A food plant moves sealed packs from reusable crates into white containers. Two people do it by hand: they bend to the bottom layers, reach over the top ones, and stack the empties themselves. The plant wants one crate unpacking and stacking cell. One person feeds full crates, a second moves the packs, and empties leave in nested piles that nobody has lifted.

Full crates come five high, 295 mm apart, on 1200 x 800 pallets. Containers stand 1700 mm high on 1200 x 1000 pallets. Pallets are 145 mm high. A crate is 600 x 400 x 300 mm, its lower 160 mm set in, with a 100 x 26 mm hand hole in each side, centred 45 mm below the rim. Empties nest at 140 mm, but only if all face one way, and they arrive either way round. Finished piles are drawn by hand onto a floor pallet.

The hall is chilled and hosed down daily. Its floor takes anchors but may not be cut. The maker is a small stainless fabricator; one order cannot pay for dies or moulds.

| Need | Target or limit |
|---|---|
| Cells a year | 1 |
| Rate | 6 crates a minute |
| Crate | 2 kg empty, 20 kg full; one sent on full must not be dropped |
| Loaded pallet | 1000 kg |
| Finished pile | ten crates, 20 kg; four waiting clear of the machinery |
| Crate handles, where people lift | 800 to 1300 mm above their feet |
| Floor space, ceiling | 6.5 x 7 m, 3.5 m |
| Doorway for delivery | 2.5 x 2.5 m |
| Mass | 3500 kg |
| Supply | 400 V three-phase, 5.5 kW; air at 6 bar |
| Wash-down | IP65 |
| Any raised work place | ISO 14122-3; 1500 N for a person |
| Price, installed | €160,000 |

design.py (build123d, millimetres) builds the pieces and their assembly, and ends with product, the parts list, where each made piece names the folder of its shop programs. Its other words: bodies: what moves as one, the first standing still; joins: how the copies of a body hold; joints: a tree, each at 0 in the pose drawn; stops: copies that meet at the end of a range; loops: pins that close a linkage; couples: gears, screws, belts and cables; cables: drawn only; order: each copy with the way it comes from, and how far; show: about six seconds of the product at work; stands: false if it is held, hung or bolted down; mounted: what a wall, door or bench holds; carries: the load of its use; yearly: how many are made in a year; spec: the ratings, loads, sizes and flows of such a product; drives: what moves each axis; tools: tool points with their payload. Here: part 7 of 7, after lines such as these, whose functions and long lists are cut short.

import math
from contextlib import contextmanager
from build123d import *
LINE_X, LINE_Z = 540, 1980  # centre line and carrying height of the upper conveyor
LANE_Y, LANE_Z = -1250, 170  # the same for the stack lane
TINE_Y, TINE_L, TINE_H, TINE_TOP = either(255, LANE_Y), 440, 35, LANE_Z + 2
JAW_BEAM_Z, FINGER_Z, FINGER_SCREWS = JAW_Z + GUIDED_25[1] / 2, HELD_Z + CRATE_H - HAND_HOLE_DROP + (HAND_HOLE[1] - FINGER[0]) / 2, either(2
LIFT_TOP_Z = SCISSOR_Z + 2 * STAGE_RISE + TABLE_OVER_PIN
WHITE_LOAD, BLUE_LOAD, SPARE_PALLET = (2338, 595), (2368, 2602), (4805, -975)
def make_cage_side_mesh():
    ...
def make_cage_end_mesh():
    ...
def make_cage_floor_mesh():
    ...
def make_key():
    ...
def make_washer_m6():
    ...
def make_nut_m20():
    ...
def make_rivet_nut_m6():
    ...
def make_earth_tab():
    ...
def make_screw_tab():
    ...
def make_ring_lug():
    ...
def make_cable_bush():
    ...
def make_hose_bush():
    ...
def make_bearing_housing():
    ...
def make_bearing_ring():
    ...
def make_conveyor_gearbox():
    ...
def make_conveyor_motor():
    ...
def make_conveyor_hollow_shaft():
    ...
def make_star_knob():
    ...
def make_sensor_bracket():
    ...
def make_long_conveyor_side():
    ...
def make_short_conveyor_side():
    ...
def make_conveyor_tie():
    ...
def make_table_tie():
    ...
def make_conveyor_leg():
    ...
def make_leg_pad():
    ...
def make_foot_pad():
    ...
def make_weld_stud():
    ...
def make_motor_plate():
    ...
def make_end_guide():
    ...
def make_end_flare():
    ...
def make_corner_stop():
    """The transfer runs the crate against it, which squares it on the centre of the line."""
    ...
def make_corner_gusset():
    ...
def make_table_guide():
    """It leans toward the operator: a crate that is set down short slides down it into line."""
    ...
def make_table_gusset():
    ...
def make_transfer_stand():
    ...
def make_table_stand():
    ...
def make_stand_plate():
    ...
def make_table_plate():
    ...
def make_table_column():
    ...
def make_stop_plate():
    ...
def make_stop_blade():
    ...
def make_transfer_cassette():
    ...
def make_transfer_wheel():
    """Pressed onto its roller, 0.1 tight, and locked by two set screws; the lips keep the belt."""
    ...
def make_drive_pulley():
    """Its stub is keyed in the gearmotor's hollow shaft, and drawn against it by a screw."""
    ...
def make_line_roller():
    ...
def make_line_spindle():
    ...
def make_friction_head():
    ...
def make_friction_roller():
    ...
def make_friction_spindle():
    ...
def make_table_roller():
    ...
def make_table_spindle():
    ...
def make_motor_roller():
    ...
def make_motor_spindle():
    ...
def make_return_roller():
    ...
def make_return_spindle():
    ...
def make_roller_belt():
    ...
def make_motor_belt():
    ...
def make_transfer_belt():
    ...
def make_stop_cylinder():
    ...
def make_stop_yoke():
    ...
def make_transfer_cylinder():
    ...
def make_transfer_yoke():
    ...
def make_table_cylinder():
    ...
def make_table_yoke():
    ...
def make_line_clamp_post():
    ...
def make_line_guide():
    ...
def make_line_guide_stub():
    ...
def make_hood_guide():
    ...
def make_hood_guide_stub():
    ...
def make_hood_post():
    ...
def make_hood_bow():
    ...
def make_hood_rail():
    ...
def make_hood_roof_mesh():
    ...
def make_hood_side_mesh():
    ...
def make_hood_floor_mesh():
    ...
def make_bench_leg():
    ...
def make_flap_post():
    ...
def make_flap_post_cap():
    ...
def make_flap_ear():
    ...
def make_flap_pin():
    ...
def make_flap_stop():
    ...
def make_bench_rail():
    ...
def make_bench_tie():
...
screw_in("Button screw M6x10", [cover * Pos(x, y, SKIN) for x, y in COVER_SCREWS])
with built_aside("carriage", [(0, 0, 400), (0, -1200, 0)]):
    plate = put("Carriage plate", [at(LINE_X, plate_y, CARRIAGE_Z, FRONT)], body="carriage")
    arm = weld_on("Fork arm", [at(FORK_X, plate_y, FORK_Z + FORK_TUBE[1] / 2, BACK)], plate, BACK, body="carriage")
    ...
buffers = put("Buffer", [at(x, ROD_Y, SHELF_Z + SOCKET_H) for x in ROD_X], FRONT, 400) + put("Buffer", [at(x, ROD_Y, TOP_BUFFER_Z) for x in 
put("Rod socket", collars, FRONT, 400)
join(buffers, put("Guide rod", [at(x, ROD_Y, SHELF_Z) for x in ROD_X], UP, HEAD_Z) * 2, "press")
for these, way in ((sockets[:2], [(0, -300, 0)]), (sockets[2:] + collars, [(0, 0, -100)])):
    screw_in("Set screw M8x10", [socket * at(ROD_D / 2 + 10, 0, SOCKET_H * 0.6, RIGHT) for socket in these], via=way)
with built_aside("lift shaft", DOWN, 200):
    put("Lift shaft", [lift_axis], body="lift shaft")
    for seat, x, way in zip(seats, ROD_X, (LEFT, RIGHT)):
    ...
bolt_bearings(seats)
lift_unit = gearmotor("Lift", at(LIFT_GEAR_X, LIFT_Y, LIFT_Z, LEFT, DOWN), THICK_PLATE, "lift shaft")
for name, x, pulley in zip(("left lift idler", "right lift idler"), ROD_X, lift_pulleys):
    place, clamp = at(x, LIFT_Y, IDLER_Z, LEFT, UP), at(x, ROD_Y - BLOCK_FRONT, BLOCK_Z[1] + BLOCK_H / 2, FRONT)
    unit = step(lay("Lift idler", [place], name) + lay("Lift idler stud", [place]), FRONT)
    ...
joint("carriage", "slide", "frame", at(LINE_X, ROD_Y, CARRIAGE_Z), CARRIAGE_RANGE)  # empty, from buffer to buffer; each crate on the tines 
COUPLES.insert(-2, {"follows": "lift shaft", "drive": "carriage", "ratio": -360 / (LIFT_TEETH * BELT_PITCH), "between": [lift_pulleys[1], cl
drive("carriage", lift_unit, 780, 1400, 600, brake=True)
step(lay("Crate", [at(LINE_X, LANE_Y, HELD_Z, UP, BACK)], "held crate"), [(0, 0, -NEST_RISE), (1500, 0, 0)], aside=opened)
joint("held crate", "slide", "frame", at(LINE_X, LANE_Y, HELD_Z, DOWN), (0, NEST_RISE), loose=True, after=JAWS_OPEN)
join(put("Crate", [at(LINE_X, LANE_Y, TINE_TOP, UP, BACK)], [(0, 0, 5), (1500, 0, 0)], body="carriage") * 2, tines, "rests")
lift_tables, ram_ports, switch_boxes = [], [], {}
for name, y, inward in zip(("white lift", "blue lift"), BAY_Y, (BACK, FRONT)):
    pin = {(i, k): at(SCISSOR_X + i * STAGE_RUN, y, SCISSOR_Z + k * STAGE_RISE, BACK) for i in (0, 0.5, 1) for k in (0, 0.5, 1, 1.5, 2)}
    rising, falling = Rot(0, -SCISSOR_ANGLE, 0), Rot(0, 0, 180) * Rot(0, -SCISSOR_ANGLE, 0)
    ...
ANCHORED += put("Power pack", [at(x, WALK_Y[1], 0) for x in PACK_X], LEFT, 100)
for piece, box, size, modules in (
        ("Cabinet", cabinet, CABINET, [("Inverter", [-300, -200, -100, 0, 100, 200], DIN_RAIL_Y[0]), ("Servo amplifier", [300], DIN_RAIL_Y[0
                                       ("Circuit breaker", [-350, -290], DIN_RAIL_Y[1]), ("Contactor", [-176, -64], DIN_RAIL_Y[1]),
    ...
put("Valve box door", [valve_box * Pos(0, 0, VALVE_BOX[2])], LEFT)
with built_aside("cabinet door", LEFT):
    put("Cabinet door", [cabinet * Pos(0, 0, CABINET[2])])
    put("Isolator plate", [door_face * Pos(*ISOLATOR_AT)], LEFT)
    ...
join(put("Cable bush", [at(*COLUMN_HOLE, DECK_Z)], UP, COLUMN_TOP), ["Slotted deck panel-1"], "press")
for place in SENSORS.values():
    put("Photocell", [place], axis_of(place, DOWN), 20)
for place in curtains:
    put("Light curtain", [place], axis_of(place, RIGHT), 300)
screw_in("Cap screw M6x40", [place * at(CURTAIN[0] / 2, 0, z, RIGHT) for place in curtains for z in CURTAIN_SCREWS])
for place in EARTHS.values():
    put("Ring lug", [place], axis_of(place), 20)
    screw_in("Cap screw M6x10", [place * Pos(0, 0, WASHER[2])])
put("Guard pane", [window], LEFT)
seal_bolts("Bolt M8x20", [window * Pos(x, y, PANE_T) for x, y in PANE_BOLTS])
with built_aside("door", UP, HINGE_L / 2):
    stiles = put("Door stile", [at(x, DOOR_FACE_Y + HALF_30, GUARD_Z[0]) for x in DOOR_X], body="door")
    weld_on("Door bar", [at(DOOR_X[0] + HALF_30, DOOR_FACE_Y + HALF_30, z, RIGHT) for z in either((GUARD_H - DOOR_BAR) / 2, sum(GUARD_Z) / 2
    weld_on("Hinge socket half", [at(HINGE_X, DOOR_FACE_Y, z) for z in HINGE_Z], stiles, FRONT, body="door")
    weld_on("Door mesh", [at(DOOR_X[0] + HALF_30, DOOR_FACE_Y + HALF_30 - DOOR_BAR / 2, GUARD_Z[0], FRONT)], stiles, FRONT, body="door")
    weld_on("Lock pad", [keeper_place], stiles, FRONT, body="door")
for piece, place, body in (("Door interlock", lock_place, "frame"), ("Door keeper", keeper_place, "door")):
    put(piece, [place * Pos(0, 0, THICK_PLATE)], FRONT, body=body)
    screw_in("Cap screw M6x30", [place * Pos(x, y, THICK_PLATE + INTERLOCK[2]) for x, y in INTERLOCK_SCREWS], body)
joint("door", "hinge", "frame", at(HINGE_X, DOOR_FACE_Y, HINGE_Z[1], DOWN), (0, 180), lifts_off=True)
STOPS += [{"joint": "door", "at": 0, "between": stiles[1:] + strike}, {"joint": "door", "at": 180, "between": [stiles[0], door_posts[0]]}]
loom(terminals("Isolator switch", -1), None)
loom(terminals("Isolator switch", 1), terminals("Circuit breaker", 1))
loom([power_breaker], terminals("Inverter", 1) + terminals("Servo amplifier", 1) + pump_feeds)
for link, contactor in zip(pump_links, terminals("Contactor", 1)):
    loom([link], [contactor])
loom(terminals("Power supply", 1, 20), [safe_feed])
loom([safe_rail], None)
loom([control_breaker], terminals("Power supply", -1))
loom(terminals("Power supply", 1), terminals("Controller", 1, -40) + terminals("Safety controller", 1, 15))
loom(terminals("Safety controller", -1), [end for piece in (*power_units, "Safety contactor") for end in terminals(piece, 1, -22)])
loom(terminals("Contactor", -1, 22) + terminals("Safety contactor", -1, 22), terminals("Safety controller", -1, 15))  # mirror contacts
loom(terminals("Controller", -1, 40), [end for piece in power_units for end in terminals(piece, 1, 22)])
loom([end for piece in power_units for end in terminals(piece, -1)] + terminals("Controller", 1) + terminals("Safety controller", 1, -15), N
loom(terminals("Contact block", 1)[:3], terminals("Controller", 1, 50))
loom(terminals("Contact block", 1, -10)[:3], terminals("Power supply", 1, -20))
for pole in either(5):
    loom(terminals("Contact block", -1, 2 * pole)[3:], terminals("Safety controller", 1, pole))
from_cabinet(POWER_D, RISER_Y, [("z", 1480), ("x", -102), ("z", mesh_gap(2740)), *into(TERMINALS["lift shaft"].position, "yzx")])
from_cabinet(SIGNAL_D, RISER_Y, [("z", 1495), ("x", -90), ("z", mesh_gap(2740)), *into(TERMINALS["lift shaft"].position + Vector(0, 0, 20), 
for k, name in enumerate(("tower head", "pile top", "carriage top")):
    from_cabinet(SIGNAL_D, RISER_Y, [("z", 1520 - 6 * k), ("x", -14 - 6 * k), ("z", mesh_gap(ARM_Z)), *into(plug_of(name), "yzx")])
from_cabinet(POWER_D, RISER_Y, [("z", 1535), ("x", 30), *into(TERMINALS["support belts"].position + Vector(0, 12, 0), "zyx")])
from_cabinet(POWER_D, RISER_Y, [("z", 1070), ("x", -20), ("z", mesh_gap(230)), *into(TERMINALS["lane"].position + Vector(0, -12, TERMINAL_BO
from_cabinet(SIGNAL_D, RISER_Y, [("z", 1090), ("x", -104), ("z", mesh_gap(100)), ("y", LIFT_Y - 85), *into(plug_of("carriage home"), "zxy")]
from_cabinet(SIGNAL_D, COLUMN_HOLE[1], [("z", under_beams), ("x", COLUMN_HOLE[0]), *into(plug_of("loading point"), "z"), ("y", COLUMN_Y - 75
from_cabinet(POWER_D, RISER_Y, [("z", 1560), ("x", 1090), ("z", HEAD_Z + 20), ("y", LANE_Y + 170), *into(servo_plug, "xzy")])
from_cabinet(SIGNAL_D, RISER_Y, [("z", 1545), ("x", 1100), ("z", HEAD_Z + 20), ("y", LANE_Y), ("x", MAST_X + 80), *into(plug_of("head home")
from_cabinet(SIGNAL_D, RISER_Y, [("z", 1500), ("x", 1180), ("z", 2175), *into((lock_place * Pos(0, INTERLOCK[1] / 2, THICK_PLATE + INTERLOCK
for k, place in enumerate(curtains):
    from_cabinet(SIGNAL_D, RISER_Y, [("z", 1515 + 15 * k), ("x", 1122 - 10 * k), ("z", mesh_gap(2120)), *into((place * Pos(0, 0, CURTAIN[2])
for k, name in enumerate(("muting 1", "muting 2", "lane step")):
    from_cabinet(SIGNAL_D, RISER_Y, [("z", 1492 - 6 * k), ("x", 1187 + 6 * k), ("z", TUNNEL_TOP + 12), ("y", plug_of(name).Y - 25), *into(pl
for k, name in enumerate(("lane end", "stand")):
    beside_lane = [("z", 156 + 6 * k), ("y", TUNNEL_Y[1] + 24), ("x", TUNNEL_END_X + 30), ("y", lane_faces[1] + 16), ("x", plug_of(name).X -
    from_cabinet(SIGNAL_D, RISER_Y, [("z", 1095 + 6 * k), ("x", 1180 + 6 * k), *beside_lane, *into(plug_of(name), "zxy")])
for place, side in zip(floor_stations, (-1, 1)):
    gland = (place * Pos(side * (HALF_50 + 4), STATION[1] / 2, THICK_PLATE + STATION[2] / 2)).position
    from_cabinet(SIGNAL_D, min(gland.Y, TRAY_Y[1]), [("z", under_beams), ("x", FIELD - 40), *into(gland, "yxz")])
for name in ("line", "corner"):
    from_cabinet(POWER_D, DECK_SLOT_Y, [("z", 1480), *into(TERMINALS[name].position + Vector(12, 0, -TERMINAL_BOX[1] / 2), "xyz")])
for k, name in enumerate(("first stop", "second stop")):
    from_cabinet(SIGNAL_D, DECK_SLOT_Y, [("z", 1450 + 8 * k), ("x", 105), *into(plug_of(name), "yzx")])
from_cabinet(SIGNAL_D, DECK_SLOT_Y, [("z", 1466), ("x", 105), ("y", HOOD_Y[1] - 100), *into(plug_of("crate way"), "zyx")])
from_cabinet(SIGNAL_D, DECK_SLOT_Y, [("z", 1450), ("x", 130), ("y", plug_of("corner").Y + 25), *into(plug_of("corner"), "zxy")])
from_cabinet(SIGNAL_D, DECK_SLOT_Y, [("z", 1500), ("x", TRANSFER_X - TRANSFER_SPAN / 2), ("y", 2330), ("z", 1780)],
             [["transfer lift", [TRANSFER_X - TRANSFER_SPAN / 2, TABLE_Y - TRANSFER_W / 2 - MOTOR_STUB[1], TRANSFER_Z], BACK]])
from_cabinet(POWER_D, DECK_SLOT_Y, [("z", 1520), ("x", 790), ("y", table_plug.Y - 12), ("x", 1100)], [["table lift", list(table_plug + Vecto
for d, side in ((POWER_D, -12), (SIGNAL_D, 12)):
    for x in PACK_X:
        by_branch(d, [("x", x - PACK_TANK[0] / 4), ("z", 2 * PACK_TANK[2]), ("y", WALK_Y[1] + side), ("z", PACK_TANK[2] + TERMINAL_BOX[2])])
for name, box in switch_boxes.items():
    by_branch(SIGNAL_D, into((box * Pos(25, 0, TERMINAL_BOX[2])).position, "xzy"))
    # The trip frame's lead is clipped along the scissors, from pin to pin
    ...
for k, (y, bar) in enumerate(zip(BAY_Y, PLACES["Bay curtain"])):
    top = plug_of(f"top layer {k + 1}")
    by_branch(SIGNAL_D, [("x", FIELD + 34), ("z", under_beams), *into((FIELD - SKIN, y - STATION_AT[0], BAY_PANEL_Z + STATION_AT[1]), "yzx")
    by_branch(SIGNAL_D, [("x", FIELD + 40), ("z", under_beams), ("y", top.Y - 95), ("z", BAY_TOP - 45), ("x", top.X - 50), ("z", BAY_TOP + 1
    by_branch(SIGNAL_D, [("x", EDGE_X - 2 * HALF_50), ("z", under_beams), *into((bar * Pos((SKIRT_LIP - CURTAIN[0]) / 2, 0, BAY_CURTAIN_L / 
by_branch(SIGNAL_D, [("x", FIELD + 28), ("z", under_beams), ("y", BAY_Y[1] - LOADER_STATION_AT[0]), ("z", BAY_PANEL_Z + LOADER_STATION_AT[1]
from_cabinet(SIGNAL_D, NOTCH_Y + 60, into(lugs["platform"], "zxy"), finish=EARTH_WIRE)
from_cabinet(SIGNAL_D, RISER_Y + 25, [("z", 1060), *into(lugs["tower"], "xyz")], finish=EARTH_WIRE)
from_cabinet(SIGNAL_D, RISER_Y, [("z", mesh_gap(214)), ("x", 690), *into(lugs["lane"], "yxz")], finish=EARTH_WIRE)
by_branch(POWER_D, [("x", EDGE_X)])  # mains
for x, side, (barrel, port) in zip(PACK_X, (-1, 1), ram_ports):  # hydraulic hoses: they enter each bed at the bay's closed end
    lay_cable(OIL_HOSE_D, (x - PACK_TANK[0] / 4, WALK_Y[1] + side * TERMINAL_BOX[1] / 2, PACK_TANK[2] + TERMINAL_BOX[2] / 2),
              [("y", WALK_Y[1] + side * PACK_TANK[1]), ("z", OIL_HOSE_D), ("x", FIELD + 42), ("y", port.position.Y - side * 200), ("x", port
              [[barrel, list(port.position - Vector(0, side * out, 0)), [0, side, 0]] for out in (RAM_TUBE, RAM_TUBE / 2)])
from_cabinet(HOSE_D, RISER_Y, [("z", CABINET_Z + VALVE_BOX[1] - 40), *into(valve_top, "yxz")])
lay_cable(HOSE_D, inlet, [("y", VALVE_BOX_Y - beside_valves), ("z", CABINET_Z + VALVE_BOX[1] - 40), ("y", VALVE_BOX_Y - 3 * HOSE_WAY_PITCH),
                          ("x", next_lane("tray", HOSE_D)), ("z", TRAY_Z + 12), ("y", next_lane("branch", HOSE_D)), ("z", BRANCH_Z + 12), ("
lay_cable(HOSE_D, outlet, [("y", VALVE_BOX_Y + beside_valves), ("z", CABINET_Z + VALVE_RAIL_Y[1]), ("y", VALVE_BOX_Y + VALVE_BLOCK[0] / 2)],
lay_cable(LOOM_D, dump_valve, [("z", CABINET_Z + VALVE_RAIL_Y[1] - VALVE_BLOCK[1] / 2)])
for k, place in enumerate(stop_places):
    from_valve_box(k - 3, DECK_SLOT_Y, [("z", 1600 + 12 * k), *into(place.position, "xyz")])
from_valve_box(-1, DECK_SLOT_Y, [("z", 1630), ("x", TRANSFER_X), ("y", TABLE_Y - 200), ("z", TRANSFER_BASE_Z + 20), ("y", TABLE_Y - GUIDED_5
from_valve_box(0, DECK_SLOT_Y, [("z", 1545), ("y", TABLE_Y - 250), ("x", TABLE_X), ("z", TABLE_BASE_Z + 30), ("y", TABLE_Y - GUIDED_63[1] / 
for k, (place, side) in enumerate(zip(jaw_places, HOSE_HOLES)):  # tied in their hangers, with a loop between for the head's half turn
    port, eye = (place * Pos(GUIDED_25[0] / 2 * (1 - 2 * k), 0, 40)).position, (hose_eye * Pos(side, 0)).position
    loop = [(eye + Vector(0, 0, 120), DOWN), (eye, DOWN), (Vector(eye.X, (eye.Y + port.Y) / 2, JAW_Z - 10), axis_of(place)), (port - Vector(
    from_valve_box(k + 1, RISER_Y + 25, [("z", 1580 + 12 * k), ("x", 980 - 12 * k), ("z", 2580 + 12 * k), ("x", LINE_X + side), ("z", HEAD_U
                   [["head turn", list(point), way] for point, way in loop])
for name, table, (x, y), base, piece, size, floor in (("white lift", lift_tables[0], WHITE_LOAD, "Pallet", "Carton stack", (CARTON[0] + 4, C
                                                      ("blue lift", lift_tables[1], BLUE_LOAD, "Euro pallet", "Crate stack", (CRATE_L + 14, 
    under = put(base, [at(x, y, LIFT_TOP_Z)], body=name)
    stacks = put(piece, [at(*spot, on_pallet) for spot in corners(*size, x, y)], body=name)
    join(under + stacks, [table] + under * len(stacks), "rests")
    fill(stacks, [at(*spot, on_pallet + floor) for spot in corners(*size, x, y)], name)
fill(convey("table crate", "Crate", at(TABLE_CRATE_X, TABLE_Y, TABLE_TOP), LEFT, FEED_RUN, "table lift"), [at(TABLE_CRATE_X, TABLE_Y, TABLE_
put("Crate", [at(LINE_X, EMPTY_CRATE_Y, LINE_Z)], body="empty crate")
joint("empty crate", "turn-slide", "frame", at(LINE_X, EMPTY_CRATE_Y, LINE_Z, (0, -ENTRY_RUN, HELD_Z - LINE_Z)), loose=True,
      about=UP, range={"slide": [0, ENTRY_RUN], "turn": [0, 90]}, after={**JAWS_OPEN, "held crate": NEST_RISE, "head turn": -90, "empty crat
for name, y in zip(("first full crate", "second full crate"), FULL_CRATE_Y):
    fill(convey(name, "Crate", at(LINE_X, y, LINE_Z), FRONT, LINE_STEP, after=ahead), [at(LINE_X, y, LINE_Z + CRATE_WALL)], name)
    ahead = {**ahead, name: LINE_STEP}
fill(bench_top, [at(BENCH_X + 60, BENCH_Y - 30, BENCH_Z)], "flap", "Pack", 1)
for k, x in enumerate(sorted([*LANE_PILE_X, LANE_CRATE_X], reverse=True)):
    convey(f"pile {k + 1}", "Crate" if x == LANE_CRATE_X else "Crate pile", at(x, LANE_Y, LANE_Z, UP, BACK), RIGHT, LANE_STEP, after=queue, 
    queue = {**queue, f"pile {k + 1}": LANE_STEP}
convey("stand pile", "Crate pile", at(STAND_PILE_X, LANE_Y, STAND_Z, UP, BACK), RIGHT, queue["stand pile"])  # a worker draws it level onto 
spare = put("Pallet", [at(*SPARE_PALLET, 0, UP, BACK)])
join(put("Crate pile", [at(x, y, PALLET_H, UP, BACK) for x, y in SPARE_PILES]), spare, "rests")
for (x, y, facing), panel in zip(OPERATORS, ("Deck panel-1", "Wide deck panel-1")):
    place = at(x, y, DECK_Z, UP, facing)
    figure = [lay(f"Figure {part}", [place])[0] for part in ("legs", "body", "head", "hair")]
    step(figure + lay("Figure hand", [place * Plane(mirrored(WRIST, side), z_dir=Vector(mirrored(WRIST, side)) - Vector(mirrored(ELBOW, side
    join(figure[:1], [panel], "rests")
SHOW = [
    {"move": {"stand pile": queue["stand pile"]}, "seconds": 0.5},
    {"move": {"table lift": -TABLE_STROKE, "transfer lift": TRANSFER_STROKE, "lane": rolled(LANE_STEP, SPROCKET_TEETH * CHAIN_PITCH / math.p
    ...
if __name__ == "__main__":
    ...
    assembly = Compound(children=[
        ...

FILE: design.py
        *copies("Cage side mesh", make_cage_side_mesh()),  # Cage side mesh
        *copies("Cage end mesh", make_cage_end_mesh()),  # Cage end mesh
        *copies("Cage floor mesh", make_cage_floor_mesh()),  # Cage floor mesh
        *copies("Key", make_key()),  # Key
        *copies("Washer M6", make_washer_m6()),  # Washer M6
        *copies("Nut M20", make_nut_m20()),  # Nut M20
        *copies("Rivet nut M6", make_rivet_nut_m6()),  # Rivet nut M6
        *copies("Earth tab", make_earth_tab()),  # Earth tab
        *copies("Screw tab", make_screw_tab()),  # Screw tab
        *copies("Ring lug", make_ring_lug()),  # Ring lug
        *copies("Cable bush", make_cable_bush()),  # Cable bush
        *copies("Hose bush", make_hose_bush()),  # Hose bush
        *copies("Bearing housing", make_bearing_housing()),  # Bearing housing
        *copies("Bearing ring", make_bearing_ring()),  # Bearing ring
        *copies("Conveyor gearbox", make_conveyor_gearbox()),  # Conveyor gearbox
        *copies("Conveyor motor", make_conveyor_motor()),  # Conveyor motor
        *copies("Conveyor hollow shaft", make_conveyor_hollow_shaft()),  # Conveyor hollow shaft
        *copies("Star knob", make_star_knob()),  # Star knob
        *copies("Sensor bracket", make_sensor_bracket()),  # Sensor bracket
        *copies("Long conveyor side", make_long_conveyor_side()),  # Long conveyor side
        *copies("Short conveyor side", make_short_conveyor_side()),  # Short conveyor side
        *copies("Conveyor tie", make_conveyor_tie()),  # Conveyor tie
        *copies("Table tie", make_table_tie()),  # Table tie
        *copies("Conveyor leg", make_conveyor_leg()),  # Conveyor leg
        *copies("Leg pad", make_leg_pad()),  # Leg pad
        *copies("Foot pad", make_foot_pad()),  # Foot pad
        *copies("Weld stud", make_weld_stud()),  # Weld stud
        *copies("Motor plate", make_motor_plate()),  # Motor plate
        *copies("End guide", make_end_guide()),  # End guide
        *copies("End flare", make_end_flare()),  # End flare
        *copies("Corner stop", make_corner_stop()),  # Corner stop
        *copies("Corner gusset", make_corner_gusset()),  # Corner gusset
        *copies("Table guide", make_table_guide()),  # Table guide
        *copies("Table gusset", make_table_gusset()),  # Table gusset
        *copies("Transfer stand", make_transfer_stand()),  # Transfer stand
        *copies("Table stand", make_table_stand()),  # Table stand
        *copies("Stand plate", make_stand_plate()),  # Stand plate
        *copies("Table plate", make_table_plate()),  # Table plate
        *copies("Table column", make_table_column()),  # Table column
        *copies("Stop plate", make_stop_plate()),  # Stop plate
        *copies("Stop blade", make_stop_blade()),  # Stop blade
        *copies("Transfer cassette", make_transfer_cassette()),  # Transfer cassette
        *copies("Transfer wheel", make_transfer_wheel()),  # Transfer wheel
        *copies("Drive pulley", make_drive_pulley()),  # Drive pulley
        *copies("Line roller", make_line_roller()),  # Line roller
        *copies("Line spindle", make_line_spindle()),  # Line spindle
        *copies("Friction head", make_friction_head()),  # Friction head
        *copies("Friction roller", make_friction_roller()),  # Friction roller
        *copies("Friction spindle", make_friction_spindle()),  # Friction spindle
        *copies("Table roller", make_table_roller()),  # Table roller
        *copies("Table spindle", make_table_spindle()),  # Table spindle
        *copies("Motor roller", make_motor_roller()),  # Motor roller
        *copies("Motor spindle", make_motor_spindle()),  # Motor spindle
        *copies("Return roller", make_return_roller()),  # Return roller
        *copies("Return spindle", make_return_spindle()),  # Return spindle
        *copies("Roller belt", make_roller_belt()),  # Roller belt
        *copies("Motor belt", make_motor_belt()),  # Motor belt
        *copies("Transfer belt", make_transfer_belt()),  # Transfer belt
        *copies("Stop cylinder", make_stop_cylinder()),  # Stop cylinder
        *copies("Stop yoke", make_stop_yoke()),  # Stop yoke
        *copies("Transfer cylinder", make_transfer_cylinder()),  # Transfer cylinder
        *copies("Transfer yoke", make_transfer_yoke()),  # Transfer yoke
        *copies("Table cylinder", make_table_cylinder()),  # Table cylinder
        *copies("Table yoke", make_table_yoke()),  # Table yoke
        *copies("Line clamp post", make_line_clamp_post()),  # Line clamp post
        *copies("Line guide", make_line_guide()),  # Line guide
        *copies("Line guide stub", make_line_guide_stub()),  # Line guide stub
        *copies("Hood guide", make_hood_guide()),  # Hood guide
        *copies("Hood guide stub", make_hood_guide_stub()),  # Hood guide stub
        *copies("Hood post", make_hood_post()),  # Hood post
        *copies("Hood bow", make_hood_bow()),  # Hood bow
        *copies("Hood rail", make_hood_rail()),  # Hood rail
        *copies("Hood roof mesh", make_hood_roof_mesh()),  # Hood roof mesh
        *copies("Hood side mesh", make_hood_side_mesh()),  # Hood side mesh
        *copies("Hood floor mesh", make_hood_floor_mesh()),  # Hood floor mesh
        *copies("Bench leg", make_bench_leg()),  # Bench leg
        *copies("Flap post", make_flap_post()),  # Flap post
        *copies("Flap post cap", make_flap_post_cap()),  # Flap post cap
        *copies("Flap ear", make_flap_ear()),  # Flap ear
        *copies("Flap pin", make_flap_pin()),  # Flap pin
        *copies("Flap stop", make_flap_stop()),  # Flap stop
        *copies("Bench rail", make_bench_rail()),  # Bench rail
        *copies("Bench tie", make_bench_tie()),  # Bench tie
        *copies("Bench top", make_bench_top()),  # Bench top
        *copies("Lane front side", make_lane_front_side()),  # Lane front side
        *copies("Lane rear side", make_lane_rear_side()),  # Lane rear side
        *copies("Lane tail side", make_lane_tail_side()),  # Lane tail side
        *copies("Take up plate", make_take_up_plate()),  # Take up plate
        *copies("Jack lug", make_jack_lug()),  # Jack lug
        *copies("Lane tie", make_lane_tie()),  # Lane tie
        *copies("Return hanger", make_return_hanger()),  # Return hanger
        *copies("Return rod", make_return_rod()),  # Return rod
        *copies("Chain carrier", make_chain_carrier()),  # Chain carrier
        *copies("Wear strip", make_wear_strip()),  # Wear strip
        *copies("Lane drive shaft", make_lane_drive_shaft()),  # Lane drive shaft
        *copies("Lane return shaft", make_lane_return_shaft()),  # Lane return shaft
        *copies("Sprocket", make_sprocket()),  # Sprocket
        *copies("Lane chain", make_lane_chain()),  # Lane chain
        *copies("Lane gearbox", make_lane_gearbox()),  # Lane gearbox
        *copies("Lane motor", make_lane_motor()),  # Lane motor
        *copies("Lane hollow shaft", make_lane_hollow_shaft()),  # Lane hollow shaft
        *copies("Base plate", make_base_plate()),  # Base plate
        *copies("Fence post", make_fence_post()),  # Fence post
        *copies("Post cap", make_post_cap()),  # Post cap
        *copies("Bright cap", make_bright_cap()),  # Bright cap
        *copies("Fence bar", make_fence_bar()),  # Fence bar
        *copies("Fence upright", make_fence_upright()),  # Fence upright
        *copies("Fence clamp post", make_fence_clamp_post()),  # Fence clamp post
        *copies("Fence guide", make_fence_guide()),  # Fence guide
        *copies("Fence guide stub", make_fence_guide_stub()),  # Fence guide stub
        *copies("Muting stay", make_muting_stay()),  # Muting stay
        *copies("Fence knob", make_fence_knob()),  # Fence knob
        *copies("Stand top", make_stand_top()),  # Stand top
        *copies("Stand leg", make_stand_leg()),  # Stand leg
        *copies("Stand pad", make_stand_pad()),  # Stand pad
        *copies("Tower post", make_tower_post()),  # Tower post

        *copies("Tower beam", make_tower_beam()),  # Tower beam
        *copies("Tower rear rail", make_tower_rear_rail()),  # Tower rear rail
        *copies("Tower side rail", make_tower_side_rail()),  # Tower side rail
        *copies("Head plate", make_head_plate()),  # Head plate
        *copies("Head lip", make_head_lip()),  # Head lip
        *copies("Gearmotor hanger", make_gearmotor_hanger()),  # Gearmotor hanger
        *copies("Bearing hanger", make_bearing_hanger()),  # Bearing hanger
        *copies("Idler shelf", make_idler_shelf()),  # Idler shelf
        *copies("Idler bracket", make_idler_bracket()),  # Idler bracket
        *copies("Shelf cheek", make_shelf_cheek()),  # Shelf cheek
        *copies("Rod socket", make_rod_socket()),  # Rod socket
        *copies("Guide rod", make_guide_rod()),  # Guide rod
        *copies("Buffer", make_buffer()),  # Buffer
        *copies("Carriage plate", make_carriage_plate()),  # Carriage plate
        *copies("Fork arm", make_fork_arm()),  # Fork arm
        *copies("Tine", make_tine()),  # Tine
        *copies("Guide block", make_guide_block()),  # Guide block
        *copies("Guide bush", make_guide_bush()),  # Guide bush
        *copies("Belt backing", make_belt_backing()),  # Belt backing
        *copies("Belt clamp", make_belt_clamp()),  # Belt clamp
        *copies("Lift shaft", make_lift_shaft()),  # Lift shaft
        *copies("Lift pulley", make_lift_pulley()),  # Lift pulley
        *copies("Lift belt", make_lift_belt()),  # Lift belt
        *copies("Lift idler", make_lift_idler()),  # Lift idler
        *copies("Lift idler stud", make_lift_idler_stud()),  # Lift idler stud
        *copies("Lift gearbox", make_lift_gearbox()),  # Lift gearbox
        *copies("Lift motor", make_lift_motor()),  # Lift motor
        *copies("Lift hollow shaft", make_lift_hollow_shaft()),  # Lift hollow shaft
        *copies("Strand arm", make_strand_arm()),  # Strand arm
        *copies("Left strand beam", make_left_strand_beam()),  # Left strand beam
        *copies("Right strand beam", make_right_strand_beam()),  # Right strand beam
        *copies("Crate stop", make_crate_stop()),  # Crate stop
        *copies("Drive cover", make_drive_cover()),  # Drive cover
        *copies("Slider bed", make_slider_bed()),  # Slider bed
        *copies("Strand shaft", make_strand_shaft()),  # Strand shaft
        *copies("Strand pulley", make_strand_pulley()),  # Strand pulley
        *copies("Strand belt", make_strand_belt()),  # Strand belt
        *copies("Strand idler", make_strand_idler()),  # Strand idler
        *copies("Strand idler stud", make_strand_idler_stud()),  # Strand idler stud
        *copies("Mount post", make_mount_post()),  # Mount post
        *copies("Mount plate", make_mount_plate()),  # Mount plate
        *copies("Sensor mast", make_sensor_mast()),  # Sensor mast
        *copies("Head gearbox", make_head_gearbox()),  # Head gearbox
        *copies("Head motor", make_head_motor()),  # Head motor
        *copies("Head hollow shaft", make_head_hollow_shaft()),  # Head hollow shaft
        *copies("Head spindle", make_head_spindle()),  # Head spindle
        *copies("Home flag", make_home_flag()),  # Home flag
        *copies("Head hub", make_head_hub()),  # Head hub
        *copies("Jaw beam", make_jaw_beam()),  # Jaw beam
        *copies("Hose hanger", make_hose_hanger()),  # Hose hanger
        *copies("Jaw plate", make_jaw_plate()),  # Jaw plate
        *copies("Jaw finger", make_jaw_finger()),  # Jaw finger
        *copies("Jaw cylinder", make_jaw_cylinder()),  # Jaw cylinder
        *copies("Jaw yoke", make_jaw_yoke()),  # Jaw yoke
        *copies("Guard post", make_guard_post()),  # Guard post
        *copies("Door post", make_door_post()),  # Door post
        *copies("Guard rail", make_guard_rail()),  # Guard rail
        *copies("Guard upright", make_guard_upright()),  # Guard upright
        *copies("Right guard rail", make_right_guard_rail()),  # Right guard rail
        *copies("Left stand off", make_left_stand_off()),  # Left stand off
        *copies("Right stand off", make_right_stand_off()),  # Right stand off
        *copies("Guard stay", make_guard_stay()),  # Guard stay
        *copies("Tunnel post", make_tunnel_post()),  # Tunnel post
        *copies("Curtain post", make_curtain_post()),  # Curtain post
        *copies("Tunnel rail", make_tunnel_rail()),  # Tunnel rail
        *copies("Tunnel bow", make_tunnel_bow()),  # Tunnel bow
        *copies("Muting post", make_muting_post()),  # Muting post
        *copies("Muting arm", make_muting_arm()),  # Muting arm
        *copies("Door stile", make_door_stile()),  # Door stile
        *copies("Door bar", make_door_bar()),  # Door bar
        *copies("Door strike", make_door_strike()),  # Door strike
        *copies("Lock pad", make_lock_pad()),  # Lock pad
        *copies("Tunnel pad", make_tunnel_pad()),  # Tunnel pad
        *copies("Hinge pin half", make_hinge_pin_half()),  # Hinge pin half
        *copies("Hinge socket half", make_hinge_socket_half()),  # Hinge socket half
        *copies("Door mesh", make_door_mesh()),  # Door mesh
        *copies("Left mesh", make_left_mesh()),  # Left mesh
        *copies("Guard pane", make_guard_pane()),  # Guard pane
        *copies("Pane pad", make_pane_pad()),  # Pane pad
        *copies("Rear mesh", make_rear_mesh()),  # Rear mesh
        *copies("Rear strip mesh", make_rear_strip_mesh()),  # Rear strip mesh
        *copies("Rear upper mesh", make_rear_upper_mesh()),  # Rear upper mesh
        *copies("Throat side mesh", make_throat_side_mesh()),  # Throat side mesh
        *copies("Throat roof mesh", make_throat_roof_mesh()),  # Throat roof mesh
        *copies("Right upper mesh", make_right_upper_mesh()),  # Right upper mesh
        *copies("Right lower mesh", make_right_lower_mesh()),  # Right lower mesh
        *copies("Right rear mesh", make_right_rear_mesh()),  # Right rear mesh
        *copies("Left corner mesh", make_left_corner_mesh()),  # Left corner mesh
        *copies("Right corner mesh", make_right_corner_mesh()),  # Right corner mesh
        *copies("Tunnel side mesh", make_tunnel_side_mesh()),  # Tunnel side mesh
        *copies("Tunnel header mesh", make_tunnel_header_mesh()),  # Tunnel header mesh
        *copies("Tunnel roof mesh", make_tunnel_roof_mesh()),  # Tunnel roof mesh
        *copies("Top side mesh", make_top_side_mesh()),  # Top side mesh
        *copies("Top front mesh", make_top_front_mesh()),  # Top front mesh
        *copies("Lift bed", make_lift_bed()),  # Lift bed
        *copies("Lower inner scissor", make_lower_inner_scissor()),  # Lower inner scissor
        *copies("Lower outer scissor", make_lower_outer_scissor()),  # Lower outer scissor
        *copies("Upper inner scissor", make_upper_inner_scissor()),  # Upper inner scissor
        *copies("Upper outer scissor", make_upper_outer_scissor()),  # Upper outer scissor
        *copies("Lift table", make_lift_table()),  # Lift table
        *copies("Trip frame", make_trip_frame()),  # Trip frame
        *copies("Lift switch box", make_lift_switch_box()),  # Lift switch box
        *copies("Ram barrel", make_ram_barrel()),  # Ram barrel
        *copies("Ram rod", make_ram_rod()),  # Ram rod
        *copies("Power pack", make_power_pack()),  # Power pack
        *copies("Cabinet stay", make_cabinet_stay()),  # Cabinet stay
        *copies("Sealing washer", make_sealing_washer()),  # Sealing washer
        *copies("Cabinet arm", make_cabinet_arm()),  # Cabinet arm
        *copies("Cable tray", make_cable_tray()),  # Cable tray
        *copies("Riser tray", make_riser_tray()),  # Riser tray
        *copies("Branch tray", make_branch_tray()),  # Branch tray
        *copies("Tray hanger", make_tray_hanger()),  # Tray hanger
        *copies("Nut M6", make_nut_m6()),  # Nut M6
        *copies("Nut M8", make_nut_m8()),  # Nut M8
        *copies("Nut M12", make_nut_m12()),  # Nut M12
        *copies("Cabinet", make_cabinet()),  # Cabinet
        *copies("Cabinet door", make_cabinet_door()),  # Cabinet door
        *copies("Valve box", make_valve_box()),  # Valve box
        *copies("Valve box door", make_valve_box_door()),  # Valve box door
        *copies("Valve terminal", make_valve_terminal()),  # Valve terminal
        *copies("Air unit", make_air_unit()),  # Air unit
        *copies("Inverter", make_inverter()),  # Inverter
        *copies("Servo amplifier", make_servo_amplifier()),  # Servo amplifier
        *copies("Power supply", make_power_supply()),  # Power supply
        *copies("Controller", make_controller()),  # Controller
        *copies("Safety controller", make_safety_controller()),  # Safety controller
        *copies("Contactor", make_contactor()),  # Contactor

        *copies("Safety contactor", make_safety_contactor()),  # Safety contactor
        *copies("Circuit breaker", make_circuit_breaker()),  # Circuit breaker
        *copies("Terminal row", make_terminal_row()),  # Terminal row
        *copies("Isolator handle", make_isolator_handle()),  # Isolator handle
        *copies("Isolator plate", make_isolator_plate()),  # Isolator plate
        *copies("Isolator switch", make_isolator_switch()),  # Isolator switch
        *copies("Key switch", make_key_switch()),  # Key switch
        *copies("Pilot lamp", make_pilot_lamp()),  # Pilot lamp
        *copies("Start button", make_start_button()),  # Start button
        *copies("Stop button", make_stop_button()),  # Stop button
        *copies("Contact block", make_contact_block()),  # Contact block
        *copies("Stop station", make_stop_station()),  # Stop station
        *copies("Photocell", make_photocell()),  # Photocell
        *copies("Light curtain", make_light_curtain()),  # Light curtain
        *copies("Bay curtain", make_bay_curtain()),  # Bay curtain
        *copies("Bay mirror", make_bay_mirror()),  # Bay mirror
        *copies("Door interlock", make_door_interlock()),  # Door interlock
        *copies("Door keeper", make_door_keeper()),  # Door keeper
        *copies("Crate", make_crate()),  # Crate
        *copies("Crate pile", make_crate_pile()),  # Crate pile
        *copies("Crate stack", make_crate_stack()),  # Crate stack
        *copies("Carton stack", make_carton_stack()),  # Carton stack
        *copies("Pack", make_pack()),  # Pack
        *copies("Pack pair", make_pack_pair()),  # Pack pair
        *copies("Pack lid", make_pack_lid()),  # Pack lid
        *copies("Pallet", make_pallet()),  # Pallet
        *copies("Euro pallet", make_euro_pallet()),  # Euro pallet
        *copies("Figure legs", make_figure_legs()),  # Figure legs
        *copies("Figure body", make_figure_body()),  # Figure body
        *copies("Figure hand", make_figure_hand()),  # Figure hand
        *copies("Figure head", make_figure_head()),  # Figure head
        *copies("Figure hair", make_figure_hair()),  # Figure hair
        *copies("Bolt M8x16", make_bolt_m8x16()),  # Bolt M8x16
        *copies("Bolt M8x20", make_bolt_m8x20()),  # Bolt M8x20
        *copies("Bolt M8x25", make_bolt_m8x25()),  # Bolt M8x25
        *copies("Bolt M8x35", make_bolt_m8x35()),  # Bolt M8x35
        *copies("Bolt M8x45", make_bolt_m8x45()),  # Bolt M8x45
        *copies("Bolt M10x25", make_bolt_m10x25()),  # Bolt M10x25
        *copies("Bolt M10x35", make_bolt_m10x35()),  # Bolt M10x35
        *copies("Bolt M12x20", make_bolt_m12x20()),  # Bolt M12x20
        *copies("Cap screw M6x10", make_cap_screw_m6x10()),  # Cap screw M6x10
        *copies("Cap screw M6x16", make_cap_screw_m6x16()),  # Cap screw M6x16
        *copies("Cap screw M6x20", make_cap_screw_m6x20()),  # Cap screw M6x20
        *copies("Cap screw M6x30", make_cap_screw_m6x30()),  # Cap screw M6x30
        *copies("Cap screw M6x40", make_cap_screw_m6x40()),  # Cap screw M6x40
        *copies("Cap screw M6x55", make_cap_screw_m6x55()),  # Cap screw M6x55
        *copies("Cap screw M8x20", make_cap_screw_m8x20()),  # Cap screw M8x20
        *copies("Cap screw M8x25", make_cap_screw_m8x25()),  # Cap screw M8x25
        *copies("Button screw M6x10", make_button_screw_m6x10()),  # Button screw M6x10
        *copies("Sunk screw M6x20", make_sunk_screw_m6x20()),  # Sunk screw M6x20
        *copies("Sunk screw M6x25", make_sunk_screw_m6x25()),  # Sunk screw M6x25
        *copies("Set screw M6x6", make_set_screw_m6x6()),  # Set screw M6x6
        *copies("Set screw M6x10", make_set_screw_m6x10()),  # Set screw M6x10
        *copies("Set screw M6x16", make_set_screw_m6x16()),  # Set screw M6x16
        *copies("Set screw M8x10", make_set_screw_m8x10()),  # Set screw M8x10
    ])
    JOINS += welds(dict(zip([f"{piece}-{k + 1}" for piece in PIECES for k in range(len(PLACES[piece]))], assembly.children)))

product = {
    "name": "Crate unpacking and stacking cell",
    "yearly": 1,
    "pieces": PIECES,
    "bodies": BODIES,
    "joins": JOINS,
    "joints": JOINTS,
    "stops": STOPS,
    "loops": LOOPS,
    "couples": COUPLES,
    "drives": DRIVES,
    "cables": CABLES,
    "order": ORDER,
    "stands": False,
    "mounted": ANCHORED,
    "show": SHOW,
    "carries": [{"on": [copy], "newtons": 1500} for copy in ("Deck panel-1", "Wide deck panel-1", "Tread-3")],  # a person, to ISO 14122
    "tools": [
        {"on": "Jaw beam-1", "at": [LINE_X, LANE_Y, FINGER_Z], "payload_kg": 20},
        {"on": tines[0], "at": [LINE_X, LANE_Y, TINE_TOP], "payload_kg": 20},
        *({"on": table, "at": [*spot, LIFT_TOP_Z], "payload_kg": 1000} for table, spot in zip(lift_tables, (WHITE_LOAD, BLUE_LOAD))),
    ],
    "spec": {"grams": 2_600_000, "volts": 400, "watts": 5500, "ip": 65},
}
